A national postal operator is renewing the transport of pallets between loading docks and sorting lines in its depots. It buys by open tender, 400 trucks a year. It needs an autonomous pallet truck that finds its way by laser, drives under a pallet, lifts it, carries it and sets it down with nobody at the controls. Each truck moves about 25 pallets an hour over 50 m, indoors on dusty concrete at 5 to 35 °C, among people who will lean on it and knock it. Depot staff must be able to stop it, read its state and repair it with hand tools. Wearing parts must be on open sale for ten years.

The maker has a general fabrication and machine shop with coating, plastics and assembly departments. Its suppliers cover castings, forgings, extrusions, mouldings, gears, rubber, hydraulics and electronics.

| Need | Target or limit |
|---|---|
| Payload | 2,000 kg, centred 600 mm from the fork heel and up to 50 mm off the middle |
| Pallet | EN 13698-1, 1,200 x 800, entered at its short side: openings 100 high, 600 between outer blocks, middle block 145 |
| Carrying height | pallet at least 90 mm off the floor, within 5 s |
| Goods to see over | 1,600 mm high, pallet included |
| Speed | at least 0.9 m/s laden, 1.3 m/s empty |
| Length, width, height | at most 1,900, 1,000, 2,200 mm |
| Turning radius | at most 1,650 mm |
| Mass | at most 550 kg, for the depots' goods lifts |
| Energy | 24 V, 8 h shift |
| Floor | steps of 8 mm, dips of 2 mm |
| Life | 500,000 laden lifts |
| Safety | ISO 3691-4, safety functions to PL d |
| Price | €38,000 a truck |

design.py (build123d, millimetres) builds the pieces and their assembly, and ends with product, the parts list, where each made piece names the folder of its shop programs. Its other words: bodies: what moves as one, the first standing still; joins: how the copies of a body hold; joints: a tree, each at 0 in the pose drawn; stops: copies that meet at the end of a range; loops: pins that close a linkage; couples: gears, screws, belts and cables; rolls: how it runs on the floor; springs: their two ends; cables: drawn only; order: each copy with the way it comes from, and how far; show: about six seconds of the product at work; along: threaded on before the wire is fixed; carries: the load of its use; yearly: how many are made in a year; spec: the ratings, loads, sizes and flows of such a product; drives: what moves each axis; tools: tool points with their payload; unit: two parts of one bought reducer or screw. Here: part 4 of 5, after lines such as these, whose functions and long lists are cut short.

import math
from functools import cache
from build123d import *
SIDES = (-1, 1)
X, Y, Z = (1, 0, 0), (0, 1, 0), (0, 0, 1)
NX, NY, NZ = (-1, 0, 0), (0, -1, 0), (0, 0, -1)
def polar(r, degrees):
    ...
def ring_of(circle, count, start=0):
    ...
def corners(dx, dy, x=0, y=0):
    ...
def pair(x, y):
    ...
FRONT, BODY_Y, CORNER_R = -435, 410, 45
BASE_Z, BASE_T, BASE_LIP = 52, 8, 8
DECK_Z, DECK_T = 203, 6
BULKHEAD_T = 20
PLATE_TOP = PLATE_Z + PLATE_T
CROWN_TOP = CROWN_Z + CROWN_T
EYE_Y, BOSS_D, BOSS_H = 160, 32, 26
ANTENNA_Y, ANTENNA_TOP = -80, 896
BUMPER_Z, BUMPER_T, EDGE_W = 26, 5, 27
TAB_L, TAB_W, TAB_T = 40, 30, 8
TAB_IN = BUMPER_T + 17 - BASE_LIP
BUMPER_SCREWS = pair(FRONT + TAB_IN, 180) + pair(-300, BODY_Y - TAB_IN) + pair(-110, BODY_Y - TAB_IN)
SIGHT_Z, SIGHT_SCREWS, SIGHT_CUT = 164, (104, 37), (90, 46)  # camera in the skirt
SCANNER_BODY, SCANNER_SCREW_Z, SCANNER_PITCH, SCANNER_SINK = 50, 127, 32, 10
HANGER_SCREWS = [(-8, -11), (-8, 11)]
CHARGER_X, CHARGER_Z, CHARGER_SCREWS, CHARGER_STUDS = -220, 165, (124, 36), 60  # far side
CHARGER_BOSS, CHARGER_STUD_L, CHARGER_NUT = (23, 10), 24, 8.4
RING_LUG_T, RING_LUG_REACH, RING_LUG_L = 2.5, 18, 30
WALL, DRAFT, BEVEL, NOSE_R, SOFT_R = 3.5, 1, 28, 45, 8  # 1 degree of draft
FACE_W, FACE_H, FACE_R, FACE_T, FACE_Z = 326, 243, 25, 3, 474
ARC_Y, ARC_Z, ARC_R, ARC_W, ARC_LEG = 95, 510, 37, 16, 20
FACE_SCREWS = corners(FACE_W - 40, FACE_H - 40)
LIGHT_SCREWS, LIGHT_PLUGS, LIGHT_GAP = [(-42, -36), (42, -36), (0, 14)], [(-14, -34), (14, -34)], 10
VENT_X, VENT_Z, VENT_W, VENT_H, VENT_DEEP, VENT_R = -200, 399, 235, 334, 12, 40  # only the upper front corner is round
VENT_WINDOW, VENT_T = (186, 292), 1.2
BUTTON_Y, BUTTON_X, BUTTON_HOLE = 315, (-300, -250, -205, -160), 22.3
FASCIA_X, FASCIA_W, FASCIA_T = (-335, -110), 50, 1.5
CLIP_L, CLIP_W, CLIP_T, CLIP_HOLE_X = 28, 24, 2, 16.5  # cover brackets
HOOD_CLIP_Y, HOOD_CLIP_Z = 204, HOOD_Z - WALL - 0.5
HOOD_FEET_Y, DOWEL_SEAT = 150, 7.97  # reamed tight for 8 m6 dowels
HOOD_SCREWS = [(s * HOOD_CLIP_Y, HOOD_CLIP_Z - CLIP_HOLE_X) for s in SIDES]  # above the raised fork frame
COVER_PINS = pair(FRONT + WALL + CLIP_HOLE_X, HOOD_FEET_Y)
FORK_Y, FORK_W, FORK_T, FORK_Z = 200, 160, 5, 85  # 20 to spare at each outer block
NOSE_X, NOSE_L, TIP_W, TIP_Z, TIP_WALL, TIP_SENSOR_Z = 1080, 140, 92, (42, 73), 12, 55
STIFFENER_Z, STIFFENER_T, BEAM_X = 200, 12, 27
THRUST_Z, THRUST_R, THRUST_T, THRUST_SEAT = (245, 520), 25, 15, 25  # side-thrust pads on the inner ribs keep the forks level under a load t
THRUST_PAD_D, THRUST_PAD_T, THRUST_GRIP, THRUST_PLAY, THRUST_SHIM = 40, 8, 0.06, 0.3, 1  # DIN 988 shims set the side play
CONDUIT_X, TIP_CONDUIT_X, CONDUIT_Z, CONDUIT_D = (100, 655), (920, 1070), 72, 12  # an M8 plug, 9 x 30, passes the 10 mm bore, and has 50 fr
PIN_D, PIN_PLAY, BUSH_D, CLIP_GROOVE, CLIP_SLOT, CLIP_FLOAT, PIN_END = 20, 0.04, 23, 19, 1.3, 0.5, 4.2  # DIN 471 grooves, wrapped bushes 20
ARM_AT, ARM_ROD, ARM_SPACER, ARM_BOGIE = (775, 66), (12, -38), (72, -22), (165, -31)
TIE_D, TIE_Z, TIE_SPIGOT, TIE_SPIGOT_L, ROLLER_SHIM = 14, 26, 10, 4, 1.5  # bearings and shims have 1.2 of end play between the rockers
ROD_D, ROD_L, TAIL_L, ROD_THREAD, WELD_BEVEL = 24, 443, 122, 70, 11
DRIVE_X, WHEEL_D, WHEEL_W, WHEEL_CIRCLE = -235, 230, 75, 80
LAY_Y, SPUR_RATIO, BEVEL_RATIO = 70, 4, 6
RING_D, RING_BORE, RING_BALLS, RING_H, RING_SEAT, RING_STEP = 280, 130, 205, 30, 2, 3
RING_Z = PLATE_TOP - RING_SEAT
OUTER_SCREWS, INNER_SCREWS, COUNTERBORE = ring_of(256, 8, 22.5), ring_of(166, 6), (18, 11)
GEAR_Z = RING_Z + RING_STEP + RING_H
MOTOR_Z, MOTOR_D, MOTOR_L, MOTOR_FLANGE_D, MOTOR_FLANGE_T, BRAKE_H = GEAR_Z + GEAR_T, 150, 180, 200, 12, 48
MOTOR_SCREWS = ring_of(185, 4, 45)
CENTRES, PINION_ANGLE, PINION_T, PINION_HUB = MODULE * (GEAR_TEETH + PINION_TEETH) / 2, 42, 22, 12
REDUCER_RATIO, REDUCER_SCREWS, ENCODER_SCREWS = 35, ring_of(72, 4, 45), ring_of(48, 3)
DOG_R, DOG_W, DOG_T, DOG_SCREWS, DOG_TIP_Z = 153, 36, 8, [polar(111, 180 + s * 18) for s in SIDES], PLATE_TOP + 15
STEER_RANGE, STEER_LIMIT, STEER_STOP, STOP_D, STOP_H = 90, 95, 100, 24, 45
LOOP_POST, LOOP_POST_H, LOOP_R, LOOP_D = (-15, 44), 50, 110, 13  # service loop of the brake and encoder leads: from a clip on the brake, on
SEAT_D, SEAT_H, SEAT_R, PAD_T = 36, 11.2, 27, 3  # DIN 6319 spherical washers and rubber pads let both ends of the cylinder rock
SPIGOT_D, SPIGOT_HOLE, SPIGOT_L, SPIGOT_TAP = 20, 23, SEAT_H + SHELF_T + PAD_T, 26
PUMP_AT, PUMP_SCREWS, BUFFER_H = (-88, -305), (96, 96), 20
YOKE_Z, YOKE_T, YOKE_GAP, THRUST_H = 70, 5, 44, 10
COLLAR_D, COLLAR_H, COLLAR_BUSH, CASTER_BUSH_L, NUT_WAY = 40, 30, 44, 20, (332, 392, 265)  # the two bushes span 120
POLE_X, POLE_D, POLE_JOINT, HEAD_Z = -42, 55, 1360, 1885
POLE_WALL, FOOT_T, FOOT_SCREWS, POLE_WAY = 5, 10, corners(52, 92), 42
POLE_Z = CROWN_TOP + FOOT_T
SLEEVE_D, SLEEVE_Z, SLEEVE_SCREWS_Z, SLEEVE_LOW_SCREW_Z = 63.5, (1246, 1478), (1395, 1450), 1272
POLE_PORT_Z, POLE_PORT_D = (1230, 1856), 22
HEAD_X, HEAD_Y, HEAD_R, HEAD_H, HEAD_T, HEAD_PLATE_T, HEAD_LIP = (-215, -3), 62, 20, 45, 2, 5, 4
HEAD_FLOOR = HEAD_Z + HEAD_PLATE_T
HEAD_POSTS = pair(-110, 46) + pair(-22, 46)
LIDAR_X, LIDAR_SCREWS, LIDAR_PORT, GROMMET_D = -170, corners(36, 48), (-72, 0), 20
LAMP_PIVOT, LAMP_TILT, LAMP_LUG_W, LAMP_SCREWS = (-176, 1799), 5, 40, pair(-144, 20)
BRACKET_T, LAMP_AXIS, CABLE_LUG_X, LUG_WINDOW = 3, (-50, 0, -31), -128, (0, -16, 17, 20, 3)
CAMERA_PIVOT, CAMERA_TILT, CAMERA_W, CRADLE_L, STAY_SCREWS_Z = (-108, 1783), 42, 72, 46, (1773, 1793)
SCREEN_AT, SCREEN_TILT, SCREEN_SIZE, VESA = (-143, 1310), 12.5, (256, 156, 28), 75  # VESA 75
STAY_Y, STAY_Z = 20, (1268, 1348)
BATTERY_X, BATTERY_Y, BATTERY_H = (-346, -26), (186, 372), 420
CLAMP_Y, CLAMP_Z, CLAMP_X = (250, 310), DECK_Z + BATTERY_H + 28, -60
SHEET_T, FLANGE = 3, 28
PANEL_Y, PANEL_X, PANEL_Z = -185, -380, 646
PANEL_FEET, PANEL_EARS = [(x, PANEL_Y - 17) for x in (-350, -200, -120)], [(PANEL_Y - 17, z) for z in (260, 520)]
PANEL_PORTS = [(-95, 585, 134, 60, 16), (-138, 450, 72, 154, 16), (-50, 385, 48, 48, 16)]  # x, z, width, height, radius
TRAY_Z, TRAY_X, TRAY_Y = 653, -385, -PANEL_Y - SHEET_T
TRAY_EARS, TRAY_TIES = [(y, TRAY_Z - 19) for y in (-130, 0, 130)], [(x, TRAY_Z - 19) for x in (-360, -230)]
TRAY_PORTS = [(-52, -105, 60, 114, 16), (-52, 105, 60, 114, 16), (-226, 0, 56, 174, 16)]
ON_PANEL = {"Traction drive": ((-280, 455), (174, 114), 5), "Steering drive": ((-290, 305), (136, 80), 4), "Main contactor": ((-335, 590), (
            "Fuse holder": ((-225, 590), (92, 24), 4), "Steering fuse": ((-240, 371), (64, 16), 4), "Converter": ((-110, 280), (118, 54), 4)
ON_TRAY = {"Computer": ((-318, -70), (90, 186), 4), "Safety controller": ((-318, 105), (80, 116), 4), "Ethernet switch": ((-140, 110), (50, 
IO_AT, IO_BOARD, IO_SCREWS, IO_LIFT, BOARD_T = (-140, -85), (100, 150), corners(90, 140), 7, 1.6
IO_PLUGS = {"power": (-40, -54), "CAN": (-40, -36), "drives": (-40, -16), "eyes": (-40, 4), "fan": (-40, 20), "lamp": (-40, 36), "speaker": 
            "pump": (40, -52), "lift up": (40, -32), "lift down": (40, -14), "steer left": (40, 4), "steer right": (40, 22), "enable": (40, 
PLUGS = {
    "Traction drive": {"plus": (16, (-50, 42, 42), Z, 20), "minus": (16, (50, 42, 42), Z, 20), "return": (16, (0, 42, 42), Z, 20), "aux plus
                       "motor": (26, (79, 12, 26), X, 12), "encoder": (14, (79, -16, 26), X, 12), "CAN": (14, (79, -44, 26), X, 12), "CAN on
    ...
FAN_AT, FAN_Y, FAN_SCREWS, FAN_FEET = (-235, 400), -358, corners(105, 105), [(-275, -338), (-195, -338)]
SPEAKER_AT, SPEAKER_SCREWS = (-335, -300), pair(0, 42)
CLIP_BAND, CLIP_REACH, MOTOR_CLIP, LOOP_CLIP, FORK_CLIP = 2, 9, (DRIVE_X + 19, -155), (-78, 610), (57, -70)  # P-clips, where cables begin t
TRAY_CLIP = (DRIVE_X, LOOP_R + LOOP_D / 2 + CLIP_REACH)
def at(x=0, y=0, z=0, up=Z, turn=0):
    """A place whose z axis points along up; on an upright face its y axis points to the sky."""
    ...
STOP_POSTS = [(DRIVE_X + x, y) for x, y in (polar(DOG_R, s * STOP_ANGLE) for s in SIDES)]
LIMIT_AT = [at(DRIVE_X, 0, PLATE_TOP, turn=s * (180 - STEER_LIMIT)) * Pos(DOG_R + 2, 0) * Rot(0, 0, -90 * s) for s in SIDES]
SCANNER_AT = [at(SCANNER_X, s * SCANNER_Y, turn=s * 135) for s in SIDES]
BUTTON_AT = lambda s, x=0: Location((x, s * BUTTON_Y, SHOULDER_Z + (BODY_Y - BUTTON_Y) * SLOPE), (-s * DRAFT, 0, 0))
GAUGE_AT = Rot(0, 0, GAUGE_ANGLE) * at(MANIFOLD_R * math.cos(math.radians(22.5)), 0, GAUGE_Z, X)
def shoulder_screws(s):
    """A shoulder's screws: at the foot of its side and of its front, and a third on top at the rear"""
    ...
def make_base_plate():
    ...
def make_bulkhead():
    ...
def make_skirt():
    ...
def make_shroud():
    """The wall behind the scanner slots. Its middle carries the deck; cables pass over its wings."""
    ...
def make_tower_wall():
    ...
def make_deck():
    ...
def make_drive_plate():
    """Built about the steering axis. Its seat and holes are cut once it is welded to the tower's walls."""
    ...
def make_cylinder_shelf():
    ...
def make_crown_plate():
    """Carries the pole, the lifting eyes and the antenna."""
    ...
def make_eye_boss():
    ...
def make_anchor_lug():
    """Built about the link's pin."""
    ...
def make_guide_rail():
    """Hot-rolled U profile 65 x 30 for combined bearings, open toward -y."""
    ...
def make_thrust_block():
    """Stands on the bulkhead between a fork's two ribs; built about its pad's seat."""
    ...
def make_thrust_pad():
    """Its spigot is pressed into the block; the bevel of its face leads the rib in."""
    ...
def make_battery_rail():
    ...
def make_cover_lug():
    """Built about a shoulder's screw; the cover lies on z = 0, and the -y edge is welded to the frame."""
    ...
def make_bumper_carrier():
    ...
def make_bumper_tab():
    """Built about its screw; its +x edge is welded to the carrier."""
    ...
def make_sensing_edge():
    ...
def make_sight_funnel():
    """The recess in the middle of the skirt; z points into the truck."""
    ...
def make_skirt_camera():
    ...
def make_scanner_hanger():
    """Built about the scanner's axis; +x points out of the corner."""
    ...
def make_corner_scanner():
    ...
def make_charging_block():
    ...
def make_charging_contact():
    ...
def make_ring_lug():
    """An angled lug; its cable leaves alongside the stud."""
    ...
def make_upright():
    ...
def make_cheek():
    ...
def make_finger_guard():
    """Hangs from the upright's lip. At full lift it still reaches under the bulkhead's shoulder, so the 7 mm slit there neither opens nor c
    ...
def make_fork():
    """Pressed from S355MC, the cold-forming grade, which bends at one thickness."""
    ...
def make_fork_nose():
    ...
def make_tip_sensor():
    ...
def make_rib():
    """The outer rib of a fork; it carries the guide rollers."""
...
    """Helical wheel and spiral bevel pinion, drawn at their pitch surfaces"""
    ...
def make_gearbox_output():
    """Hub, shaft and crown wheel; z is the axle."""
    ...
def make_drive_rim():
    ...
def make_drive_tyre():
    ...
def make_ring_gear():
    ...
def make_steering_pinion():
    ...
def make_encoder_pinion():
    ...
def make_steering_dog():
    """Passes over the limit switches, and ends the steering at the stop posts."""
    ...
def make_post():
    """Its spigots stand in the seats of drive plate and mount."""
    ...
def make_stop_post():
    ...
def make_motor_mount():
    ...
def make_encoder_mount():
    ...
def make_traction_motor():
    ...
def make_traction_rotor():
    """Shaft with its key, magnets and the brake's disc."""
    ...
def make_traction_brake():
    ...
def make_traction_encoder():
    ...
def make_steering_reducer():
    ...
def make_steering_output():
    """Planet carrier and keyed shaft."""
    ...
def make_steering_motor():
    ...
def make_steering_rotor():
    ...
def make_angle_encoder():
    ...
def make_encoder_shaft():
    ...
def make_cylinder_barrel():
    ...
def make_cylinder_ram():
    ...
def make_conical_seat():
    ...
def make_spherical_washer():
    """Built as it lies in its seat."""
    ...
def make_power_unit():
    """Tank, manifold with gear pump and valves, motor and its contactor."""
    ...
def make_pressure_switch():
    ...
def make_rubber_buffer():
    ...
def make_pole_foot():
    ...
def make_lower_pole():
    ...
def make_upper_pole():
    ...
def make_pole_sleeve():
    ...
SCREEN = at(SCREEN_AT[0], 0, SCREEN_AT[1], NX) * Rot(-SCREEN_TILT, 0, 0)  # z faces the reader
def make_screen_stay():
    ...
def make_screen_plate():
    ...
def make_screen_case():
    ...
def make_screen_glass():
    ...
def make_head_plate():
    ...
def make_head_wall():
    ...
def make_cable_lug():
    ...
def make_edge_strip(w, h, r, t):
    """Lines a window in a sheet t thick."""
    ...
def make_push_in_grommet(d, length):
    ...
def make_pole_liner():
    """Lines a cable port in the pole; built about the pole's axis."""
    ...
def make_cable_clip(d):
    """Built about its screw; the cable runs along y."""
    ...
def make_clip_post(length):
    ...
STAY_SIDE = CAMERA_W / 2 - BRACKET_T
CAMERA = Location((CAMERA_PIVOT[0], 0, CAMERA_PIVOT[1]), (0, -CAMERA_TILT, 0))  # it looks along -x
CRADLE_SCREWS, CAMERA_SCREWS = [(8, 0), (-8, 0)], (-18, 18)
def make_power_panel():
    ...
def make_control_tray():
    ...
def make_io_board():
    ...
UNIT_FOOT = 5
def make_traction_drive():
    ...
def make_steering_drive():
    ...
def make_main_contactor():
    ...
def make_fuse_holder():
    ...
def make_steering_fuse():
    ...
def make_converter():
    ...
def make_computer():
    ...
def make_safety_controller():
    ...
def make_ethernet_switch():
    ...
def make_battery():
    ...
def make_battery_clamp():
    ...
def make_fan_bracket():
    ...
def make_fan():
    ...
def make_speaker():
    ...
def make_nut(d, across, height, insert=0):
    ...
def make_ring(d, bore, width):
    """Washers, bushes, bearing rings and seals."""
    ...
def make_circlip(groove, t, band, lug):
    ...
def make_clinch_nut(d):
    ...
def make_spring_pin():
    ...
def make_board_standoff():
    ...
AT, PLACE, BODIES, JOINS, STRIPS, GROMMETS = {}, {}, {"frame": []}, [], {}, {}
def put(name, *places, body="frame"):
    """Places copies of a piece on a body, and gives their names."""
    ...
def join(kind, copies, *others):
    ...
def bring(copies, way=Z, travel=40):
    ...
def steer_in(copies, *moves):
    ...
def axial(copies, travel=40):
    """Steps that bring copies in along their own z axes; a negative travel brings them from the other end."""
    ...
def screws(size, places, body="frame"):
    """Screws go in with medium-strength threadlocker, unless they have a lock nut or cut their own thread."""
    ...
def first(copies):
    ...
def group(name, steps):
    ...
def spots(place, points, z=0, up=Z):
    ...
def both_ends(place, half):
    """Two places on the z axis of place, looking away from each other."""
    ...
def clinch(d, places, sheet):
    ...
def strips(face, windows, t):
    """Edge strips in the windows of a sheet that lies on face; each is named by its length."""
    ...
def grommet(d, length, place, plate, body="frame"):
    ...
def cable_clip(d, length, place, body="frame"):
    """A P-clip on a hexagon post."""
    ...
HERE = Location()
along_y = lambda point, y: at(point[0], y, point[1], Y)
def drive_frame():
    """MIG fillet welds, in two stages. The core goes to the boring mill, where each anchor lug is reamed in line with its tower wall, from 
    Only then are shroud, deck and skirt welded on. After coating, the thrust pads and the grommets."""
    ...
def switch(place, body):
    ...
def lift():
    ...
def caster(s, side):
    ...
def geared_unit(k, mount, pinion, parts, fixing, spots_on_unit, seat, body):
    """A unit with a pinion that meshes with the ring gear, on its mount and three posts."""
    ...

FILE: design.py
def drive_unit():
    axis, axle = Pos(DRIVE_X, 0), Pos(DRIVE_X, 0) * AXLE
    steps = bring(put("Slewing outer ring", axis) + put("Slewing inner ring", axis, body="steering")) + screws("ISO4762 M8x35", spots(axis, OUTER_SCREWS, RING_Z + RING_H - 9))
    gearbox = put("Gearbox housing", axis, body="steering") + put("Gearbox input", axis, body="motor shaft") + put("Gearbox layshaft", axis * Pos(0, LAY_Y), body="layshaft")
    gearbox += put("Gearbox output", axle, body="wheel") + put("Wheel seal", axle * Pos(0, 0, 26), body="steering")
    gearbox += put("Wheel bearing", axle * Pos(0, 0, 34), body="steering") + put("Tail bearing", axle * Pos(0, 0, 98), body="steering")
    parts = first(gearbox) + bring(put("Drive rim", axle, body="wheel") + put("Drive tyre", axle, body="wheel"), NY, 60)
    parts += screws("ISO4762 M12x25", spots(axle, ring_of(WHEEL_CIRCLE, 5), -6, NZ), "wheel")
    steps += group("gearbox", parts) + bring(["@gearbox"], NZ, 330)
    steps += bring(put("Ring gear", axis * Pos(0, 0, GEAR_Z), body="steering")) + screws("ISO4762 M10x55", spots(axis, INNER_SCREWS, MOTOR_Z - COUNTERBORE[1]), "steering")
    steps += bring(put("Steering dog", axis, body="steering")) + screws("ISO4762 M8x25", spots(axis, DOG_SCREWS, MOTOR_Z + DOG_T), "steering")
    steps += bring(put("Stop post", *spots(HERE, STOP_POSTS, PLATE_TOP))) + screws("ISO4762 M12x60", spots(HERE, STOP_POSTS, PLATE_TOP + STOP_H))
    steps += [step for place in LIMIT_AT for step in switch(place, "frame")]
    servo = [("Steering reducer", "frame", 0), ("Steering output", "pinion", 0), ("Steering motor", "frame", PINION_ANGLE - 90), ("Steering rotor", "servo rotor", 0)]
    steps += geared_unit(0, "Motor mount", "Steering pinion", servo, "ISO4762 M6x20", REDUCER_SCREWS, 12.5, "pinion")
    encoder = [("Angle encoder", "frame", 0), ("Encoder shaft", "encoder pinion", 0)]
    steps += geared_unit(1, "Encoder mount", "Encoder pinion", encoder, "ISO4762 M4x16", ENCODER_SCREWS, 4, "encoder pinion")
    foot = axis * Pos(0, 0, MOTOR_Z)
    motor = put("Traction motor", foot, body="steering") + put("Traction rotor", foot, body="motor shaft")
    motor += put("Traction brake", foot * Pos(0, 0, MOTOR_L), body="steering") + put("Traction encoder", foot * Pos(0, 0, MOTOR_L + BRAKE_H), body="steering")
    steps += bring(motor, Z, 60) + screws("ISO4762 M8x30", spots(foot, MOTOR_SCREWS, MOTOR_FLANGE_T), "steering")
    return steps + cable_clip(LOOP_D, LOOP_POST_H, foot * at(*LOOP_POST, MOTOR_L + BRAKE_H, turn=90), "steering")


def skirt_fittings():
    carrier = put("Bumper carrier", Pos(0, 0, BUMPER_Z))
    tabs = put("Bumper tab", *(at(x, y, BASE_Z - TAB_T, turn=180 if x == FRONT + TAB_IN else math.copysign(90, y)) for x, y in BUMPER_SCREWS))
    parts = first(carrier) + bring(join("weld", tabs, *carrier)) + bring(join("glue", put("Sensing edge", Pos(0, 0, BUMPER_Z)), *carrier))
    steps = group("bumper", parts) + bring(["@bumper"], NZ) + screws("ISO4762 M8x16", spots(HERE, BUMPER_SCREWS, BASE_Z - TAB_T, NZ))
    for place in SCANNER_AT:
        out, (hanger,), fixings = Plane(place).x_dir, put("Scanner hanger", place), pair(0, SCANNER_PITCH / 2)
        parts = first([hanger]) + clinch(5, spots(place, HANGER_SCREWS, DECK_Z - DECK_T - SHEET_T, NZ), hanger)
        parts += clinch(4, spots(place * Pos(-SCANNER_BODY / 2 - SHEET_T, 0), fixings, SCANNER_SCREW_Z, NX), hanger)
        steps += group(hanger, parts) + steer_in([f"@{hanger}"], (0, 0, -60.5), out * 120) + screws("ISO10642 M5x12", spots(place, HANGER_SCREWS, DECK_Z))
        steps += bring(put("Corner scanner", place), out, 100)
        steps += screws("ISO4762 M4x45", spots(place * Pos(SCANNER_BODY / 2 - SCANNER_SINK, 0), fixings, SCANNER_SCREW_Z, X))
    sight = at(FRONT, 0, SIGHT_Z, X)
    parts = first(put("Sight funnel", sight)) + axial(put("Skirt camera", sight * Pos(0, 0, 24))) + screws("TAPPING 2.9x9.5", spots(sight, [(-35, 0), (35, 0)], 27))
    steps += group("sight", parts) + bring(["@sight"], NX, 60) + screws("ISO7380 M4x8", spots(sight, corners(*SIGHT_SCREWS), -2, NZ))
    charger, studs = at(CHARGER_X, BODY_Y, CHARGER_Z, Y), [(s * CHARGER_STUDS / 2, 0) for s in SIDES]
    nuts = [charger * Pos(x, y, -CHARGER_BOSS[1]) * Rot(0, 0, 90 + 90 * s) * at(up=NZ) for s, (x, y) in zip(SIDES, studs)]
    parts = first(put("Charging block", charger) + put("Charging contact", *spots(charger, studs)))
    for name, lift_off in (("Nut M10", 0), ("Ring lug", CHARGER_NUT), ("Nut M10", CHARGER_NUT + RING_LUG_T)):  # the cables are bolted on at the bench
        parts += axial(put(name, *(nut * Pos(0, 0, lift_off) for nut in nuts)), 30)
    return steps + group("charger", parts) + bring(["@charger"], Y, 60) + screws("ISO7380 M5x16", spots(charger, corners(*CHARGER_SCREWS), 10))


def unit_nuts(table, place, sheet):
    return [step for centre, pitch, size in table.values() for step in clinch(size, spots(place(*centre), corners(*pitch), -SHEET_T, NZ), sheet)]


def units(table, place):
    """Bought control units, each screwed to four clinch nuts."""
    return [step for name, (centre, pitch, size) in table.items()
            for step in axial(put(name, place(*centre))) + screws(f"ISO4762 M{size}x12", spots(place(*centre), corners(*pitch), UNIT_FOOT))]


def electrics():
    m6 = lambda places: screws("ISO4762 M6x10", places)
    on_panel, on_tray = (lambda x, z: at(x, PANEL_Y, z, NY)), (lambda x, y: Pos(x, y, TRAY_Z))
    parts = first(put("Power panel", HERE)) + strips(at(0, PANEL_Y + SHEET_T, 0, NY), PANEL_PORTS, SHEET_T) + unit_nuts(ON_PANEL, on_panel, "Power panel-1")
    steps = group("panel", parts) + bring(["@panel"], NX, 450)
    steps += m6(spots(HERE, PANEL_FEET, DECK_Z + SHEET_T) + [at(-SHEET_T, y, z, NX) for y, z in PANEL_EARS]) + units(ON_PANEL, on_panel)
    io = Pos(*IO_AT, TRAY_Z)
    parts = first(put("Control tray", Pos(0, 0, TRAY_Z))) + bring(join("press", put("Board standoff", *spots(io, IO_SCREWS, -SHEET_T)), "Control tray-1"), NZ, 15)
    parts += clinch(5, [at(x, SHEET_T - TRAY_Y, z, Y) for x, z in TRAY_TIES], "Control tray-1") + clinch(6, [at(*MOTOR_CLIP, TRAY_Z - SHEET_T, NZ), at(*TRAY_CLIP, TRAY_Z)], "Control tray-1")
    parts += strips(Pos(0, 0, TRAY_Z - SHEET_T), TRAY_PORTS, SHEET_T) + unit_nuts(ON_TRAY, on_tray, "Control tray-1") + units(ON_TRAY, on_tray)
    parts += bring(put("IO board", io * Pos(0, 0, IO_LIFT))) + screws("ISO7380 M3x8", spots(io, IO_SCREWS, IO_LIFT + BOARD_T)) + cable_clip(20, 70, at(*MOTOR_CLIP, TRAY_Z, turn=180))
    parts += cable_clip(LOOP_D, 15, at(*TRAY_CLIP, TRAY_Z - SHEET_T, NZ, 90))
    steps += group("tray", parts) + steer_in(["@tray"], (0, 0, 12), (-400, 0, 0))
    steps += steer_in(put("Screw ISO4762 M6x10", *(at(-SHEET_T, y, z, NX) for y, z in TRAY_EARS)), (-30, 0, 0), (0, 25, 0), (-400, 0, 0))
    steps += screws("ISO4762 M5x10", [at(x, PANEL_Y, z, NY) for x, z in TRAY_TIES])
    pump = Pos(*PUMP_AT, DECK_Z)
    parts = first(put("Power unit", pump * Pos(0, 0, BUFFER_H))) + axial(put("Pressure switch", pump * Pos(0, 0, BUFFER_H) * GAUGE_AT), 20)
    steps += bring(put("Rubber buffer", *spots(pump, corners(*PUMP_SCREWS))), Z, 25) + group("pump", parts) + bring(["@pump"])
    feet = spots(pump, corners(*PUMP_SCREWS), BUFFER_H + 4)
    steps += steer_in(put("Screw ISO4762 M6x10", feet.pop(2)), (0, 0, 20), (0, -100, 0)) + m6(feet)
    fan = at(FAN_AT[0], FAN_Y, FAN_AT[1], NY)
    steps += group("fan", first(put("Fan bracket", HERE)) + clinch(4, spots(fan, FAN_SCREWS, -SHEET_T, NZ), "Fan bracket-1")) + bring(["@fan"])
    steps += m6(spots(HERE, FAN_FEET, DECK_Z + SHEET_T)) + axial(put("Fan", fan)) + screws("ISO4762 M4x30", spots(fan, FAN_SCREWS, 25))
    speaker = Pos(*SPEAKER_AT, DECK_Z)
    steps += bring(put("Speaker", speaker)) + screws("ISO4762 M4x10", spots(speaker, SPEAKER_SCREWS, 4))
    steps += bring(put("Battery", Pos(0, 0, DECK_Z)), Y, 260) + bring(put("Battery clamp", HERE), Y, 200)
    return steps + m6([p for y in CLAMP_Y for p in (Pos(CLAMP_X, y, DECK_Z + BATTERY_H + SHEET_T), at(-SHEET_T, y, CLAMP_Z, NX))])


def pole():
    """TIG welds. The sleeve is screwed to the lower length and welded round its end; the upper length is screwed into it."""
    weld = lambda name, places, *to: join("weld", put(name, *places), *to)
    axis, floor = Pos(POLE_X, 0), Pos(0, 0, HEAD_FLOOR)
    parts = first(put("Pole foot", axis * Pos(0, 0, CROWN_TOP))) + bring(weld("Lower pole", [axis], "Pole foot-1")) + bring(weld("Pole sleeve", [axis], "Lower pole-1"), Z, 130)
    parts += screws("ISO7380 M5x10", both_ends(along_y((POLE_X, SLEEVE_LOW_SCREW_Z), 0), SLEEVE_D / 2))
    stays = weld("Screen stay", [Pos(0, s * STAY_Y) for s in SIDES], "Pole sleeve-1")
    parts += bring(stays, NX) + axial(weld("Screen plate", [SCREEN * Pos(0, 0, -BRACKET_T)], *stays))
    parts += bring(join("press", put("Pole liner", axis * Pos(0, 0, POLE_PORT_Z[0])), "Lower pole-1"), NX, 12)
    steps = group("lower pole", parts) + bring(["@lower pole"]) + screws("ISO4762 M8x25", spots(axis, FOOT_SCREWS, POLE_Z))
    steps += axial(put("Screen case", SCREEN) + put("Screen glass", SCREEN)) + screws("ISO4762 M4x10", spots(SCREEN, corners(VESA, VESA), -BRACKET_T, NZ))

    parts = first(put("Upper pole", axis)) + bring(weld("Head plate", [Pos(0, 0, HEAD_Z)], "Upper pole-1")) + bring(weld("Head wall", [floor], "Head plate-1"))
    parts += bring(weld("Cable lug", [Pos(CABLE_LUG_X, 0, HEAD_Z)], "Head plate-1"), NZ) + strips(at(CABLE_LUG_X, 0, HEAD_Z, X), [LUG_WINDOW], BRACKET_T)
    parts += bring(join("press", put("Pole liner", axis * Pos(0, 0, POLE_PORT_Z[1])), "Upper pole-1"), NX, 12)
    parts += bring(put("Head standoff", *spots(floor, HEAD_POSTS)), Z, 50) + screws("ISO7380 M4x12", spots(HERE, HEAD_POSTS, HEAD_Z, NZ))
    lidar = floor * Pos(LIDAR_X, 0, HEAD_H + HEAD_T)
    lid = first(put("Head lid", floor)) + grommet(GROMMET_D, STIFFENER_T, floor * at(*LIDAR_PORT, HEAD_H + HEAD_T, NZ), "Head lid-1")
    lid += bring(put("Lidar base", lidar) + put("Lidar dome", lidar)) + screws("ISO7380 M3x8", spots(lidar, LIDAR_SCREWS, -HEAD_T, NZ))
    parts += group("lid", lid) + bring(["@lid"], Z, 55) + screws("ISO7380 M4x10", spots(floor, HEAD_POSTS, HEAD_H + HEAD_T))
    parts += bring(put("Lamp bracket", HERE), NZ) + screws("ISO7380 M5x8", spots(HERE, LAMP_SCREWS, HEAD_Z - BRACKET_T, NZ))
    nuts = [CAMERA * at(u, s * (STAY_SIDE - BRACKET_T), v, (0, -s, 0)) for u, v in CRADLE_SCREWS for s in SIDES]
    parts += group("stay", first(put("Camera stay", HERE)) + clinch(5, nuts, "Camera stay-1")) + bring(["@stay"], NX)
    parts += screws("ISO7380 M5x8", [at(POLE_X - POLE_D / 2 - BRACKET_T, 0, z, NX) for z in STAY_SCREWS_Z])
    camera = first(put("Camera cradle", CAMERA)) + bring(put("Head camera", CAMERA), -Plane(CAMERA).x_dir)
    camera += screws("ISO7380 M4x10", [CAMERA * at(BRACKET_T - CRADLE_L, y, 0, X) for y in CAMERA_SCREWS])
    parts += group("camera", camera) + bring(["@camera"], -Plane(CAMERA).x_dir, 60)
    parts += screws("ISO7380 M5x10", [p for u, v in CRADLE_SCREWS for p in both_ends(CAMERA * along_y((u, v), 0), CAMERA_W / 2)])
    parts += bring(put("Spot lamp", Location((LAMP_PIVOT[0], 0, LAMP_PIVOT[1]), (0, LAMP_TILT, 0))), NX, 80)
    head, nut = both_ends(along_y(LAMP_PIVOT, 0), LAMP_LUG_W / 2 + BRACKET_T)
    parts += screws("ISO7380 M6x55", [head]) + axial(put("Lock nut M6", nut), 15)
    steps += group("head", parts) + bring(["@head"], Z, 130)
    return steps + screws("ISO7380 M5x10", [axis * at(*polar(SLEEVE_D / 2, a), z, (*polar(1, a), 0)) for z in SLEEVE_SCREWS_Z for a in (0, 90, 180, 270)])


def brackets(cover, feet, ears):
    """Brackets bonded in a cover, each given by its corner and the way away from the cover's wall."""
    steps = []
    for (corner, away), up in [(foot, Z) for foot in feet] + [(ear, NX) for ear in ears]:
        place = Location(Plane(corner, away, up))
        bracket = join("glue", put("Cover bracket", place), cover)
        steps += bring(bracket, away, 20) + (clinch(6, [place * Pos(CLIP_HOLE_X, 0, CLIP_T)], *bracket) if up == NX else [])
    return steps


def covers():
    steps = bring(join("press", put("Dowel", *spots(HERE, COVER_PINS, DECK_Z - DECK_T)), "Deck-1"), Z, 20)
    face = at(FRONT + FACE_T, 0, FACE_Z, NX)
    parts = first(put("Hood", HERE)) + axial(put("Face panel", face))
    parts += screws("ISO7380 M4x12", spots(face, FACE_SCREWS, FACE_T)) + axial(put("Lock nut M4", *spots(face, FACE_SCREWS, -WALL, NZ)), 10)
    for s in SIDES:
        arc = at(FRONT + FACE_T, s * ARC_Y, ARC_Z, NX)
        board = arc * Pos(0, 0, -WALL - LIGHT_GAP - BOARD_T)
        parts += axial(join("glue", put("Arc lens", arc) + put("Board foot", *spots(arc, LIGHT_SCREWS, -WALL, NZ)), "Hood-1"), 10)
        parts += axial(put("Light board", board), -20) + screws("ISO7380 M3x8", spots(board, LIGHT_SCREWS, up=NZ))
    parts += brackets("Hood-1", [((FRONT + WALL, s * HOOD_FEET_Y, DECK_Z), X) for s in SIDES], [((0, s * HOOD_CLIP_Y, HOOD_CLIP_Z), NZ) for s in SIDES])
    steps += bring(put("Antenna", Pos(POLE_X, ANTENNA_Y, CROWN_TOP))) + bring(put("Eye bolt", *(at(POLE_X, s * EYE_Y, CROWN_TOP + BOSS_H, turn=90) for s in SIDES)))
    steps += group("hood", parts) + steer_in(["@hood"], (0, 0, 12), (-460, 0, 0)) + screws("ISO7380 M6x30", [at(BULKHEAD_T, y, z, X) for y, z in HOOD_SCREWS])
    for s, name, controls in ((-1, "Near shoulder", ("Stop button", "Reset button", "Key switch", "Key switch")), (1, "Far shoulder", ("Stop button",))):
        cover, = put(name, HERE)
        parts = first([cover]) + bring(join("glue", put("Vent panel", at(VENT_X, s * (BODY_Y - VENT_DEEP + VENT_T / 2), VENT_Z, NY)), cover), (0, s, 0))
        parts += axial(put("Fascia", BUTTON_AT(s))) if s < 0 else []
        for control, x in zip(controls, BUTTON_X):
            parts += axial(put(control, BUTTON_AT(s, x) * Pos(0, 0, FASCIA_T * (s < 0))), 55) + axial(put("Panel nut", BUTTON_AT(s, x) * at(0, 0, -WALL, NZ)), 50)
        steps += group(name, parts) + bring([f"@{name}"], (0, s, 0), 200) + axial(put("Cover screw", *shoulder_screws(s)), 15)
    return steps


ORDER = drive_frame() + lift() + caster(-1, "near") + caster(1, "far") + drive_unit() + skirt_fittings() + electrics() + pole() + covers()


# ---------------------------------------------------------------- harness

def lead(copy, point, way):
    """Where a cable leaves a copy: its body, its place and its way."""
    body = next(name for name, copies in BODIES.items() if copy in copies)
    return body, (PLACE[copy] * Pos(*point)).position, Plane(PLACE[copy] * at(up=way)).z_dir


def plug(piece, name, number=1):
    _, foot, way, length = PLUGS[piece][name]
    return lead(f"{piece}-{number}", Vector(foot) + Vector(way) * length, way)


def lug(piece, name, way):
    """A ring lug on a stud; its cable leaves sideways."""
    d, foot, up, length = PLUGS[piece][name]
    return lead(f"{piece}-1", Vector(foot) + Vector(up) * (length - 6) + Vector(way) * d / 2, way)


def header(name):
    return lead("IO board-1", (*IO_PLUGS[name], BOARD_T + 6), Z)


def way_of(radius, start, legs, end):
    """Each leg names the coordinates that it runs to, a bare axis the end's; a number runs so far out of a plug. After a body's name the cable hangs free, and goes on fast to that body."""
    (body, point, way), (_, goal, back) = start, end
    runs = [(body, [point])]
    for leg in legs.split():
        if leg in BODIES:
            runs.append((leg, []))
            continue
        if leg.isdigit():
            point = point + way * int(leg) if point is start[1] else goal + back * int(leg)
        else:
            to = {part[0]: part[1:] for part in leg.split(",")}
            point = Vector(*(old if axis not in to else float(to[axis] or last) for axis, old, last in zip("xyz", point, goal)))
        runs[-1][1].append(point)
    runs[-1][1].append(goal)
    through = []
    for body, points in runs:
        ways = [(b - a).normalized() for a, b in zip(points, points[1:])]
        marks = [(points[0], ways[0])]
        for corner, a, b in zip(points[1:], ways, ways[1:]):
            reach = radius * math.tan(math.radians(a.get_angle(b)) / 2)
            marks += [(corner - a * reach, a), (corner + b * reach, b)]
        marks += [(points[-1], ways[-1])]
        through += [(body, p, u) for k, (p, u) in enumerate(marks) if not k or (p - marks[k - 1][0]).length > 0.5]
    return through


def laid(d, through, colour):
    return {"d": d, "finish": f"{colour} rubber", "through": [[body, [round(v, 2) for v in p], [round(v, 3) for v in u]] for body, p, u in through]}


def cable(d, start, legs, end, colour="black"):
    return laid(d, way_of(BEND * d, start, legs, end), colour)


def trefoil(d, start, legs, end, colour):
    """Three single cores that lie against each other."""
    r, cores = d / math.sqrt(3), []
    middle = way_of(BEND * d + r, start, legs, end)
    for x, y in ring_of(2 * r, 3):
        off, before, through = Plane((0, 0, 0), z_dir=start[2]).from_local_coords((x, y, 0)), start[2], []
        for body, p, u in middle:
            off, before = off - (before + u) * (off.dot(u) / (1 + before.dot(u))), u
            through.append((body, p + off, u))
        cores.append(laid(d, through, colour))
    return cores


def looped(d, start, legs_in, lay, legs_out, end):
    """A lead of the traction motor's tail, at the angle lay in the bundle of three. Between its two clips it lies free in a flat spiral 540 long, which winds up or opens
    by a quarter turn at full lock."""
    out, up = polar(3.5, lay)
    reach = LOOP_D / 2 + CLIP_REACH + out
    (_, inner, _), (_, outer, _) = (lead(f"Cable clip {LOOP_D}-{k}", (LOOP_D / 2 + CLIP_REACH, 0, LOOP_D / 2 + CLIP_BAND), Y) for k in (1, 2))
    inner, outer, r = inner + Vector(0, out, up), outer + Vector(0, out, up), LOOP_POST[1] + reach
    spiral = [(body, Vector(DRIVE_X, 0, inner.Z + (outer.Z - inner.Z) * a / 360) + Vector(polar(r + (outer.Y - r) * a / 360, 90 + a)), Vector(polar(1, 175 + a)))
              for body, angles in (("steering", (50, 90, 125)), ("frame", (235, 270, 315))) for a in angles]
    way = Vector(NX)
    return laid(d, way_of(BEND * d, start, legs_in, ("steering", inner, -way)) + spiral + way_of(BEND * d, ("frame", outer, way), legs_out, end), "black")


def tip_lead(s):
    """The legs of a tip sensor's lead. Its plug is pushed through one conduit, carried under the doubler, and pushed through the other; the lead is then laid
    into the slot behind the doubler from below, under the pivot pin, drawn taut, and tied at both mouths."""
    y, x = s * (FORK_Y - FORK_W / 2 + FORK_T + 3.1), ARM_AT[0]
    return (f"x80,y{y},z{CONDUIT_Z} x{CONDUIT_X[1]} x{x - 80},y{y - s * 0.8} x{x - 15},z{ARM_AT[1] - 14} x{x + 15} "
            f"x{x + 105},z{CONDUIT_Z} x{TIP_CONDUIT_X[0]},y{y} x{NOSE_X} x{NOSE_X + 60},y,z")


BEND = 3.3  # a cable's bend radius, in diameters


# Supply rails. The battery gives 24 V (25.6 V nominal), 210 Ah, and takes 100 A (25 mm2) from the charging contacts, which are dead until the charger is found.
#   The on and off key works the battery's own switch: with the key off, its terminals and both outlets are dead.
#   Traction rail, 24 V, 150 A, 35 mm2: battery, fuse, main contactor. On it hang
#     the traction drive (70 A, 175 A peak), which works the traction motor (3 x 25 mm2), its encoder, and its brake (1.5 A) by way of the safety controller;
#     the steering drive (20 A, 50 A peak; 6 mm2 behind its own 40 A fuse), which works the servo, its encoder and the angle encoder;
#     the pump motor (75 A, 25 mm2), through the power unit's own contactor.
#   Key rail, 24 V, 5 A: a fused outlet of the battery. It keeps both drives and their encoders awake, and precharges the drives before the contactor closes.
#   Control rail, 24 V, 10 A: the battery's other fused outlet and the isolated converter. On it hang
#     the computer (2 A), which feeds the screen and the antenna, and leads the CAN bus to the I/O board, both drives and the battery;
#     the Ethernet switch (1 A), which feeds the lidar and both cameras;
#     the I/O board (3 A), with outputs for pump contactor, lowering valve, fan, spot lamp, speaker and arcs, and inputs for two lift and two steering switches;
#     the safety controller (1.5 A), with inputs for two stops, reset, the mode key, the sensing edge, two scanners, two tip sensors, the pallet flap,
#       the pressure switch, the contactor's mirror contact, and the safe outputs of the traction and angle encoders. By these it switches the scanners'
#       fields, and allows 1.1 m/s, or 0.3 m/s forks first. It allows 1.5 m/s only while both channels of the pressure switch are closed (under 15 bar;
#       the empty forks need 7), and have been seen to open at the last laden lift; a broken wire reads as laden. The flap only says that the pallet is home.
#       On a stop it takes the drives' torque off, drops the main contactor, and opens two pairs of force-guided, monitored relay contacts: one pair in
#       series with the brake's coil, so that the brake falls in whatever the drive's output does (ISO 3691-4, PL d), and one with the lowering valve and the pump's contactor.
CABLES = [
    # traction rail
    cable(11, plug("Battery", "plus"), "y100 y0,z y", lug("Fuse holder", "in", X), "red"),  # battery to fuse
    cable(11, lug("Fuse holder", "out", NX), "", lug("Main contactor", "in", X), "red"),  # fuse to contactor
    cable(11, lug("Main contactor", "out", NY), "15 15", lug("Traction drive", "plus", Y), "red"),  # contactor to drive
    cable(11, plug("Battery", "minus"), "y z", lug("Traction drive", "minus", X)),  # battery to drive
    cable(9, plug("Main contactor", "out"), "y x-230 x-190,z", lug("Power unit", "plus", NX), "red"),  # pump plus
    cable(9, plug("Traction drive", "return"), "y x-220,z", lug("Power unit", "minus", NX)),  # pump minus
    cable(6, plug("Traction drive", "aux plus"), "y-267 x,z", plug("Steering fuse", "in"), "red"),  # to the steering fuse
    cable(6, plug("Steering fuse", "out"), "y-266 x,z", plug("Steering drive", "plus"), "red"),  # steering plus
    cable(6, plug("Traction drive", "aux minus"), "y-260 z", plug("Steering drive", "minus")),  # steering minus
    cable(9, plug("Battery", "charge plus"), "y105 x-55 z133 x-125 y305 x,z", lead("Ring lug-2", (RING_LUG_REACH, 0, RING_LUG_L), Z), "red"),  # charging plus
    cable(9, plug("Battery", "charge minus"), "y125 x-55,z415 z117 x-125 y325 x,z", lead("Ring lug-1", (RING_LUG_REACH, 0, RING_LUG_L), Z)),  # charging minus
    # motors; the traction phases twist on the steering axis
    *trefoil(9, plug("Traction motor", "motor"), f"z598 x{DRIVE_X} z640 frame z695 z735 y x-80 z", plug("Traction drive", "motor"), "orange"),  # phases
    looped(6, plug("Traction encoder", "signal"), "z y", 90, "x-400 y-168 x-155 z y", plug("Traction drive", "encoder")),  # traction encoder
    cable(8, plug("Steering motor", "motor"), "y-195 z390 y-265 x-185 z y", plug("Steering drive", "motor"), "orange"),  # steering phases
    cable(6, plug("Steering motor", "encoder"), "y-175 x-75 z385 x-140 y-260 z x-190 y", plug("Steering drive", "encoder")),  # servo encoder
    cable(6, plug("Angle encoder", "CAN"), "z525 x-75 y-150 x-140 z405 y-270 x-195 z y", plug("Steering drive", "angle")),  # steering angle
    cable(13, plug("Power unit", "oil"), "y-222 x,y-125 z", plug("Cylinder barrel", "oil")),  # no cable, but the hydraulic hose, 250 bar
    # key rail
    cable(4, lead("Key switch-1", (0, 0, -48), NZ), "z600 y-280 x-100 y110 x,y150 z", plug("Battery", "key")),  # on and off
    cable(5, plug("Battery", "drives"), "y140 x-90 y-150 x-160 z395 y-290 x,z", plug("Traction drive", "key"), "red"),  # logic and precharge
    cable(5, plug("Traction drive", "key on"), "y-285 x,z", plug("Steering drive", "key"), "red"),  # on to the steering drive

    # control rail
    cable(7, plug("Battery", "aux"), "y130 x-70 y-140 x z415 y", plug("Converter", "in")),  # battery to converter
    cable(6, plug("Converter", "IO"), "z350 x-70 z695 y x", header("power")),  # I/O board
    cable(6, plug("Converter", "computer"), "z350 y-250 x-180 y-200 z y", plug("Computer", "supply")),  # computer
    cable(5, plug("Converter", "safety"), "z345 y-240 z485 x-165 y-195 z750 y x", plug("Safety controller", "supply")),  # safety controller
    cable(5, plug("Converter", "switch"), "z355 x-15 z705 y x", plug("Ethernet switch", "supply")),  # Ethernet switch
    # CAN
    cable(5, plug("Computer", "CAN"), "x-230 y-80 z720 y x", header("CAN")),  # computer to I/O board
    cable(5, header("drives"), "z705 x-65 y z450 x-155 z", plug("Traction drive", "CAN")),  # on to the traction drive
    cable(5, plug("Traction drive", "CAN on"), "y-275 x-285 z x", plug("Steering drive", "CAN")),  # on to the steering drive
    cable(5, plug("Battery", "CAN"), "y-55 z690 x-100 x-130,z716 x-240 y z", plug("Computer", "battery")),  # battery management
    # stop circuit, two channels
    cable(5, lead("Stop button-1", (0, 0, -48), NZ), "17 y-230 x-340 z720 x y", plug("Safety controller", "near stop")),  # near stop
    cable(5, lead("Stop button-2", (0, 0, -48), NZ), "17 y190 x z720 y", plug("Safety controller", "far stop")),  # far stop
    cable(4, lead("Reset button-1", (0, 0, -48), NZ), "15 y-230 z730 x y", plug("Safety controller", "reset")),  # reset
    cable(4, lead("Key switch-2", (0, 0, -48), NZ), "15 y-235 z715 x-265 y x", plug("Safety controller", "mode")),  # automatic or by hand
    cable(5, plug("Corner scanner", "lead"), "20 y-300,z135 y-255 x-295 z625 x y-215 z720 y", plug("Safety controller", "near scanner")),  # near scanner
    cable(5, plug("Corner scanner", "lead", 2), "20 y300,z135 y250 x-415 y120 z195 y30 z720 y x", plug("Safety controller", "far scanner")),  # far scanner
    cable(4, lead("Sensing edge-1", (FRONT - BASE_LIP, 60, 13), X), "x-415 z130 y-50 z210 y10 z730 y x", plug("Safety controller", "edge")),  # sensing edge
    cable(5, plug("Safety controller", "contactor"), "z720 x-285 y z680 x", plug("Main contactor", "coil")),  # contactor coil
    cable(4, plug("Safety controller", "mirror"), "z728 x-275 y z680 x", plug("Main contactor", "mirror")),  # shows a welded contactor
    cable(5, plug("Safety controller", "lift"), "z730 x y", header("enable")),  # lowering valve and pump off
    cable(5, plug("Traction drive", "brake"), "x-160 z724 y x", plug("Safety controller", "brake in")),  # brake output to the relay contacts
    looped(5, plug("Traction brake", "coil"), "z y", -30, "x-394 z742 y x", plug("Safety controller", "brake")),  # from them to the brake's coil
    looped(6, plug("Traction encoder", "safety"), "z y", 210, "x-410 z738 x-345,y x", plug("Safety controller", "speed")),  # speed and direction
    cable(5, plug("Pressure switch", "lead"), "z660 y-215 z755 x-110 y x", plug("Safety controller", "pressure")),  # laden or empty
    cable(6, plug("Angle encoder", "safety"), "z560 x-60 z690 x-105 z740 y60 x-200 y x", plug("Safety controller", "angle")),  # steering angle
    cable(5, plug("Safety controller", "traction"), "z720 x-385 z660 y-265 z455 x z", plug("Traction drive", "stop")),  # torque off
    cable(5, plug("Safety controller", "steering"), "z720 x-425 y-195 z380 x y-245 z", plug("Steering drive", "stop")),  # torque off
    # Ethernet and pole
    cable(5, plug("Computer", "net"), "x-205 y z720 x", plug("Ethernet switch", "computer"), "green"),  # computer
    cable(5, plug("Safety controller", "net"), "z720 y175 x y", plug("Ethernet switch", "safety"), "green"),  # safety controller
    cable(5, plug("Skirt camera", "net"), "z230 x-420 z705 x-375 y180 x y", plug("Ethernet switch", "skirt"), "green"),  # skirt camera
    cable(5, plug("Ethernet switch", "lidar"), "z705 x-32 z665 y z1880 x-72,z1925 z", plug("Lidar base", "net")),  # lidar
    cable(5, plug("Ethernet switch", "head"), "z705 x-45 z665 y10 z1800 y4,z1825 z1852 x-92 58", plug("Head camera", "net")),  # head camera
    cable(5, header("lamp"), "z690 y-10 x-45 z1800 y-4,z1825 z1859 x-85 x-110,y,z1865 x-135 x-155,z1856 x-172 x-205,z1872 20", plug("Spot lamp", "lead")),  # spot lamp
    cable(6, plug("Computer", "screen"), "x-190 y x-53 z1230 50", plug("Screen case", "lead")),  # screen
    cable(4, plug("Computer", "antenna"), "x-240 z710 y-50 x-170 z670 x y", lead("Antenna-1", (0, 0, -24), NZ)),  # antenna
    # I/O board
    cable(6, header("pump"), "z695 y-85 x-205 y-195 z625 y z", plug("Power unit", "valve")),  # pump contactor and lowering valve
    cable(4, header("fan"), "z685 x-140 y x", lead("Fan-1", (40, 60, 12), Y)),  # fan
    cable(4, header("speaker"), "z685 x-130 y-265 z415 x-205 z y", plug("Speaker", "lead")),  # speaker
    cable(4, header("eyes"), "z750 y-30 x-395 y z", lead("Light board-1", (*LIGHT_PLUGS[1], -6), NZ)),  # arcs
    cable(4, lead("Light board-1", (*LIGHT_PLUGS[0], -6), NZ), "x-395 y", lead("Light board-2", (*LIGHT_PLUGS[1], -6), NZ)),  # on to the far arc
    cable(4, header("lift down"), "z685 x-55 z630 y z470 x", plug("Proximity switch", "lead", 2)),  # forks down
    cable(4, header("lift up"), "z685 x-60 z640 x y", plug("Proximity switch", "lead", 3)),  # forks up
    cable(4, plug("Proximity switch", "lead", 4), "20 x-420 z640 x-70 y z685 x", header("steer left")),  # steering limit
    cable(4, plug("Proximity switch", "lead", 5), "20 x-420 z640 x-60 y z685 x", header("steer right")),  # steering limit
    # fork frame: a loop for the lift, then the conduits
    cable(6, plug("Safety controller", "forks"), "z745 x-190 y-90 x-125 x-95,z695 x-35 z555 y-40 x45 y-15 forks x,z390 y", plug("Junction box", "trunk")),  # lift loop
    cable(4, plug("Proximity switch", "lead"), "y-45 x,y-65,z98 y", plug("Junction box", "flap")),  # pallet flap
    cable(4, plug("Junction box", "near"), f"z95 {tip_lead(-1)}", lead("Tip sensor-1", (0, 0, -52), NZ)),  # near tip
    cable(4, plug("Junction box", "far"), f"z95 x40,z47 y115 {tip_lead(1)}", lead("Tip sensor-2", (0, 0, -52), NZ)),  # far tip, tied along the cross shaft
]

if __name__ == "__main__":
    assembly = Compound(children=[
        AT["Base plate"][0] * make_base_plate(),  # Base plate-1
        AT["Bulkhead"][0] * make_bulkhead(),  # Bulkhead-1
        *[place * make_anchor_lug() for place in AT["Anchor lug"]],  # Anchor lug
        *[place * make_caster_housing() for place in AT["Caster housing"]],  # Caster housing
        AT["Cylinder shelf"][0] * make_cylinder_shelf(),  # Cylinder shelf-1
        *[place * make_tower_wall() for place in AT["Tower wall"]],  # Tower wall
        AT["Shroud"][0] * make_shroud(),  # Shroud-1
        AT["Skirt"][0] * make_skirt(),  # Skirt-1
        AT["Deck"][0] * make_deck(),  # Deck-1
        AT["Drive plate"][0] * make_drive_plate(),  # Drive plate-1
        AT["Crown plate"][0] * make_crown_plate(),  # Crown plate-1
        *[place * make_eye_boss() for place in AT["Eye boss"]],  # Eye boss
        *[place * make_battery_rail() for place in AT["Battery rail"]],  # Battery rail
        *[place * make_cover_lug() for place in AT["Cover lug"]],  # Cover lug
        *[place * make_guide_rail() for place in AT["Guide rail"]],  # Guide rail
        *[place * make_thrust_block() for place in AT["Thrust block"]],  # Thrust block
        *[place * make_ring(36, THRUST_SEAT + 0.1, THRUST_SHIM) for place in AT["Shim ring"]],  # Shim ring
        *[place * make_thrust_pad() for place in AT["Thrust pad"]],  # Thrust pad
        AT["Push-in grommet 14"][0] * make_push_in_grommet(*GROMMETS["Push-in grommet 14"]),  # Push-in grommet 14-1
        AT["Push-in grommet 30"][0] * make_push_in_grommet(*GROMMETS["Push-in grommet 30"]),  # Push-in grommet 30-1
        AT["Push-in grommet 40"][0] * make_push_in_grommet(*GROMMETS["Push-in grommet 40"]),  # Push-in grommet 40-1
        AT["Push-in grommet 42"][0] * make_push_in_grommet(*GROMMETS["Push-in grommet 42"]),  # Push-in grommet 42-1
        AT["Edge strip 511"][0] * make_edge_strip(*STRIPS["Edge strip 511"]),  # Edge strip 511-1
        AT["Cylinder barrel"][0] * make_cylinder_barrel(),  # Cylinder barrel-1
        AT["Cylinder ram"][0] * make_cylinder_ram(),  # Cylinder ram-1
        *[place * make_conical_seat() for place in AT["Conical seat"]],  # Conical seat
        *[place * make_spherical_washer() for place in AT["Spherical washer"]],  # Spherical washer
        *[place * make_ring(SEAT_D, SPIGOT_D, PAD_T) for place in AT["Rubber pad"]],  # Rubber pad
        AT["Upright"][0] * make_upright(),  # Upright-1
        *[place * make_fork() for place in AT["Fork"]],  # Fork
        *[place * make_fork_nose() for place in AT["Fork nose"]],  # Fork nose
        *[place * make_doubler() for place in AT["Doubler"]],  # Doubler
        *[place * make_conduit() for place in AT["Conduit"]],  # Conduit
        *[place * make_tip_conduit() for place in AT["Tip conduit"]],  # Tip conduit
        *[place * make_inner_rib() for place in AT["Inner rib"]],  # Inner rib
        *[place * make_rib() for place in AT["Rib"]],  # Rib
        *[place * make_cheek() for place in AT["Cheek"]],  # Cheek
        *[place * make_finger_guard() for place in AT["Finger guard"]],  # Finger guard
        AT["Flap bracket"][0] * make_flap_bracket(),  # Flap bracket-1
        AT["Stiffener"][0] * make_stiffener(),  # Stiffener-1
        AT["Crosshead"][0] * make_crosshead(),  # Crosshead-1
        *[place * make_gusset() for place in AT["Gusset"]],  # Gusset
        *[place * make_guide_stud() for place in AT["Guide stud"]],  # Guide stud
        *[place * make_guide_roller() for place in AT["Guide roller"]],  # Guide roller
        *[place * make_nut(20, 30, 10) for place in AT["Nut M20x1.5"]],  # Nut M20x1.5
        *[place * make_push_in_grommet(*GROMMETS["Push-in grommet 20"]) for place in AT["Push-in grommet 20"]],  # Push-in grommet 20
        *[place * make_clip_post(15) for place in AT["Clip post 15"]],  # Clip post 15
        *[place * make_cable_clip(6) for place in AT["Cable clip 6"]],  # Cable clip 6
        *[place * make_tip_sensor() for place in AT["Tip sensor"]],  # Tip sensor
        *[place * make_nut(12, 17, 4) for place in AT["Sensor nut"]],  # Sensor nut
        AT["Junction box"][0] * make_junction_box(),  # Junction box-1
        *[place * make_proximity_switch() for place in AT["Proximity switch"]],  # Proximity switch
        AT["Flap"][0] * make_flap(),  # Flap-1
        AT["Flap tube"][0] * make_flap_tube(),  # Flap tube-1
        *[place * make_circlip(9.6, 1, 1.8, 3.3) for place in AT["Circlip 10"]],  # Circlip 10
        AT["Flap pin"][0] * make_flap_pin(),  # Flap pin-1
        AT["Flap spring"][0] * make_flap_spring(),  # Flap spring-1
        *[place * make_ring(37, 13, 3) for place in AT["Washer M12"]],  # Washer M12
        *[place * make_roller_core() for place in AT["Roller core"]],  # Roller core
        *[place * make_roller_axle() for place in AT["Roller axle"]],  # Roller axle
        *[place * make_roller_tread() for place in AT["Roller tread"]],  # Roller tread
        *[place * make_ring(47, 28.7, 14) for place in AT["Bearing outer ring"]],  # Bearing outer ring
        *[place * make_ring(28.6, 20, 14) for place in AT["Bearing inner ring"]],  # Bearing inner ring
        *[place * make_ring(28, 20, ROLLER_SHIM) for place in AT["Roller shim"]],  # Roller shim
        *[place * make_rocker() for place in AT["Rocker"]],  # Rocker
        *[place * make_bogie_stub() for place in AT["Bogie stub"]],  # Bogie stub
        *[place * make_bogie_tie() for place in AT["Bogie tie"]],  # Bogie tie
        *[place * make_spring_pin() for place in AT["Spring pin"]],  # Spring pin
        *[place * make_arm_cheek() for place in AT["Arm cheek"]],  # Arm cheek
        *[place * make_ring(BUSH_D, PIN_D, 15) for place in AT["Bush 20x15"]],  # Bush 20x15
        *[place * make_arm_spacer() for place in AT["Arm spacer"]],  # Arm spacer
        *[place * make_rod_eye() for place in AT["Rod eye"]],  # Rod eye
        *[place * make_rod_tail() for place in AT["Rod tail"]],  # Rod tail
        *[place * make_rod_tee() for place in AT["Rod tee"]],  # Rod tee
        *[place * make_pull_rod() for place in AT["Pull rod"]],  # Pull rod
        *[place * make_ring(BUSH_D, PIN_D, 25) for place in AT["Bush 20x25"]],  # Bush 20x25
        *[place * make_nut(ROD_D, 36, 12) for place in AT["Nut M24x2"]],  # Nut M24x2
        *[place * make_nut(ROD_D, 36, 12) for place in AT["Nut M24x1.5"]],  # Nut M24x1.5
        *[place * make_rod_adjuster() for place in AT["Rod adjuster"]],  # Rod adjuster
        *[place * make_circlip(CLIP_GROOVE, 1.2, 2.6, 4) for place in AT["Circlip 20"]],  # Circlip 20
        *[place * make_toe_pin() for place in AT["Toe pin"]],  # Toe pin
        *[place * make_crank_hub() for place in AT["Crank hub"]],  # Crank hub
        *[place * make_crank_plate() for place in AT["Crank plate"]],  # Crank plate
        *[place * make_crank_pin() for place in AT["Crank pin"]],  # Crank pin
        *[place * make_link() for place in AT["Link"]],  # Link
        *[place * make_pivot_pin() for place in AT["Pivot pin"]],  # Pivot pin
        *[place * make_anchor_pin() for place in AT["Anchor pin"]],  # Anchor pin
        *[place * make_keeper() for place in AT["Keeper"]],  # Keeper
        AT["Cross shaft"][0] * make_cross_shaft(),  # Cross shaft-1
        AT["Switch bracket"][0] * make_switch_bracket(),  # Switch bracket-1
        AT["Clip post 30"][0] * make_clip_post(30),  # Clip post 30-1
        *[place * make_caster_yoke() for place in AT["Caster yoke"]],  # Caster yoke
        *[place * make_caster_spindle() for place in AT["Caster spindle"]],  # Caster spindle
        *[place * make_caster_collar() for place in AT["Caster collar"]],  # Caster collar
        *[place * make_caster_tread() for place in AT["Caster tread"]],  # Caster tread
        *[place * make_caster_hub() for place in AT["Caster hub"]],  # Caster hub
        *[place * make_caster_sleeve() for place in AT["Caster sleeve"]],  # Caster sleeve
        *[place * make_nut(8, 13, 6.8, 2.4) for place in AT["Lock nut M8"]],  # Lock nut M8
        *[place * make_ring(35, 20, THRUST_H) for place in AT["Thrust bearing"]],  # Thrust bearing
        *[place * make_caster_spring() for place in AT["Caster spring"]],  # Caster spring
        *[place * make_caster_setter() for place in AT["Caster setter"]],  # Caster setter
        *[place * make_lock_ring() for place in AT["Lock ring"]],  # Lock ring
        *[place * make_ring(BUSH_D, PIN_D, CASTER_BUSH_L) for place in AT["Bush 20x20"]],  # Bush 20x20
        *[place * make_ring(COLLAR_BUSH, COLLAR_D, CASTER_BUSH_L) for place in AT["Bush 40x20"]],  # Bush 40x20
        *[place * make_nut(12, 18, 10.8, 3.6) for place in AT["Lock nut M12"]],  # Lock nut M12
        AT["Slewing outer ring"][0] * make_slewing_outer_ring(),  # Slewing outer ring-1
        AT["Slewing inner ring"][0] * make_slewing_inner_ring(),  # Slewing inner ring-1
        AT["Gearbox housing"][0] * make_gearbox_housing(),  # Gearbox housing-1
        AT["Gearbox input"][0] * make_gearbox_input(),  # Gearbox input-1
        AT["Gearbox layshaft"][0] * make_gearbox_layshaft(),  # Gearbox layshaft-1
        AT["Gearbox output"][0] * make_gearbox_output(),  # Gearbox output-1
        AT["Wheel seal"][0] * make_ring(62, 40, 7),  # Wheel seal-1
        AT["Wheel bearing"][0] * make_ring(80, 40, 19.75),  # Wheel bearing-1
        AT["Tail bearing"][0] * make_ring(62, 30, 17.25),  # Tail bearing-1
        AT["Drive rim"][0] * make_drive_rim(),  # Drive rim-1
        AT["Drive tyre"][0] * make_drive_tyre(),  # Drive tyre-1
        AT["Ring gear"][0] * make_ring_gear(),  # Ring gear-1
        AT["Steering dog"][0] * make_steering_dog(),  # Steering dog-1
        *[place * make_stop_post() for place in AT["Stop post"]],  # Stop post
        AT["Steering reducer"][0] * make_steering_reducer(),  # Steering reducer-1
        AT["Steering output"][0] * make_steering_output(),  # Steering output-1
        AT["Steering motor"][0] * make_steering_motor(),  # Steering motor-1
        AT["Steering rotor"][0] * make_steering_rotor(),  # Steering rotor-1
        AT["Motor mount"][0] * make_motor_mount(),  # Motor mount-1
        AT["Steering pinion"][0] * make_steering_pinion(),  # Steering pinion-1
        *[place * make_post() for place in AT["Post"]],  # Post
        AT["Angle encoder"][0] * make_angle_encoder(),  # Angle encoder-1
        AT["Encoder shaft"][0] * make_encoder_shaft(),  # Encoder shaft-1
        AT["Encoder mount"][0] * make_encoder_mount(),  # Encoder mount-1
        AT["Encoder pinion"][0] * make_encoder_pinion(),  # Encoder pinion-1
        AT["Traction motor"][0] * make_traction_motor(),  # Traction motor-1
        AT["Traction rotor"][0] * make_traction_rotor(),  # Traction rotor-1
        AT["Traction brake"][0] * make_traction_brake(),  # Traction brake-1
        AT["Traction encoder"][0] * make_traction_encoder(),  # Traction encoder-1
        AT["Clip post 50"][0] * make_clip_post(LOOP_POST_H),  # Clip post 50-1
        *[place * make_cable_clip(LOOP_D) for place in AT["Cable clip 13"]],  # Cable clip 13
        AT["Bumper carrier"][0] * make_bumper_carrier(),  # Bumper carrier-1
        *[place * make_bumper_tab() for place in AT["Bumper tab"]],  # Bumper tab
        AT["Sensing edge"][0] * make_sensing_edge(),  # Sensing edge-1
        *[place * make_scanner_hanger() for place in AT["Scanner hanger"]],  # Scanner hanger
        *[place * make_clinch_nut(5) for place in AT["Clinch nut M5"]],  # Clinch nut M5
        *[place * make_clinch_nut(4) for place in AT["Clinch nut M4"]],  # Clinch nut M4
        *[place * make_corner_scanner() for place in AT["Corner scanner"]],  # Corner scanner
        AT["Sight funnel"][0] * make_sight_funnel(),  # Sight funnel-1
        AT["Skirt camera"][0] * make_skirt_camera(),  # Skirt camera-1
        AT["Charging block"][0] * make_charging_block(),  # Charging block-1
        *[place * make_charging_contact() for place in AT["Charging contact"]],  # Charging contact
        *[place * make_nut(10, 16, CHARGER_NUT) for place in AT["Nut M10"]],  # Nut M10
        *[place * make_ring_lug() for place in AT["Ring lug"]],  # Ring lug
        AT["Power panel"][0] * make_power_panel(),  # Power panel-1
        AT["Edge strip 361"][0] * make_edge_strip(*STRIPS["Edge strip 361"]),  # Edge strip 361-1
        AT["Edge strip 425"][0] * make_edge_strip(*STRIPS["Edge strip 425"]),  # Edge strip 425-1
        AT["Edge strip 165"][0] * make_edge_strip(*STRIPS["Edge strip 165"]),  # Edge strip 165-1
        AT["Traction drive"][0] * make_traction_drive(),  # Traction drive-1
        AT["Steering drive"][0] * make_steering_drive(),  # Steering drive-1
        AT["Main contactor"][0] * make_main_contactor(),  # Main contactor-1
        AT["Fuse holder"][0] * make_fuse_holder(),  # Fuse holder-1
        AT["Steering fuse"][0] * make_steering_fuse(),  # Steering fuse-1
        AT["Converter"][0] * make_converter(),  # Converter-1
        AT["Control tray"][0] * make_control_tray(),  # Control tray-1
        *[place * make_board_standoff() for place in AT["Board standoff"]],  # Board standoff
        *[place * make_clinch_nut(6) for place in AT["Clinch nut M6"]],  # Clinch nut M6
        *[place * make_edge_strip(*STRIPS["Edge strip 321"]) for place in AT["Edge strip 321"]],  # Edge strip 321
        AT["Edge strip 433"][0] * make_edge_strip(*STRIPS["Edge strip 433"]),  # Edge strip 433-1
        AT["Computer"][0] * make_computer(),  # Computer-1
        AT["Safety controller"][0] * make_safety_controller(),  # Safety controller-1
        AT["Ethernet switch"][0] * make_ethernet_switch(),  # Ethernet switch-1
        AT["IO board"][0] * make_io_board(),  # IO board-1
        AT["Clip post 70"][0] * make_clip_post(70),  # Clip post 70-1
        AT["Cable clip 20"][0] * make_cable_clip(20),  # Cable clip 20-1
        *[place * make_rubber_buffer() for place in AT["Rubber buffer"]],  # Rubber buffer
        AT["Power unit"][0] * make_power_unit(),  # Power unit-1
        AT["Pressure switch"][0] * make_pressure_switch(),  # Pressure switch-1
        AT["Fan bracket"][0] * make_fan_bracket(),  # Fan bracket-1
        AT["Fan"][0] * make_fan(),  # Fan-1
        AT["Speaker"][0] * make_speaker(),  # Speaker-1
        AT["Battery"][0] * make_battery(),  # Battery-1
        AT["Battery clamp"][0] * make_battery_clamp(),  # Battery clamp-1
        AT["Pole foot"][0] * make_pole_foot(),  # Pole foot-1
        AT["Lower pole"][0] * make_lower_pole(),  # Lower pole-1
        AT["Pole sleeve"][0] * make_pole_sleeve(),  # Pole sleeve-1
        *[place * make_screen_stay() for place in AT["Screen stay"]],  # Screen stay
        AT["Screen plate"][0] * make_screen_plate(),  # Screen plate-1
        *[place * make_pole_liner() for place in AT["Pole liner"]],  # Pole liner
        AT["Screen case"][0] * make_screen_case(),  # Screen case-1
        AT["Screen glass"][0] * make_screen_glass(),  # Screen glass-1
        AT["Upper pole"][0] * make_upper_pole(),  # Upper pole-1
        AT["Head plate"][0] * make_head_plate(),  # Head plate-1
        AT["Head wall"][0] * make_head_wall(),  # Head wall-1
        AT["Cable lug"][0] * make_cable_lug(),  # Cable lug-1
        AT["Edge strip 69"][0] * make_edge_strip(*STRIPS["Edge strip 69"]),  # Edge strip 69-1
        *[place * make_nut(4, 7, HEAD_H) for place in AT["Head standoff"]],  # Head standoff
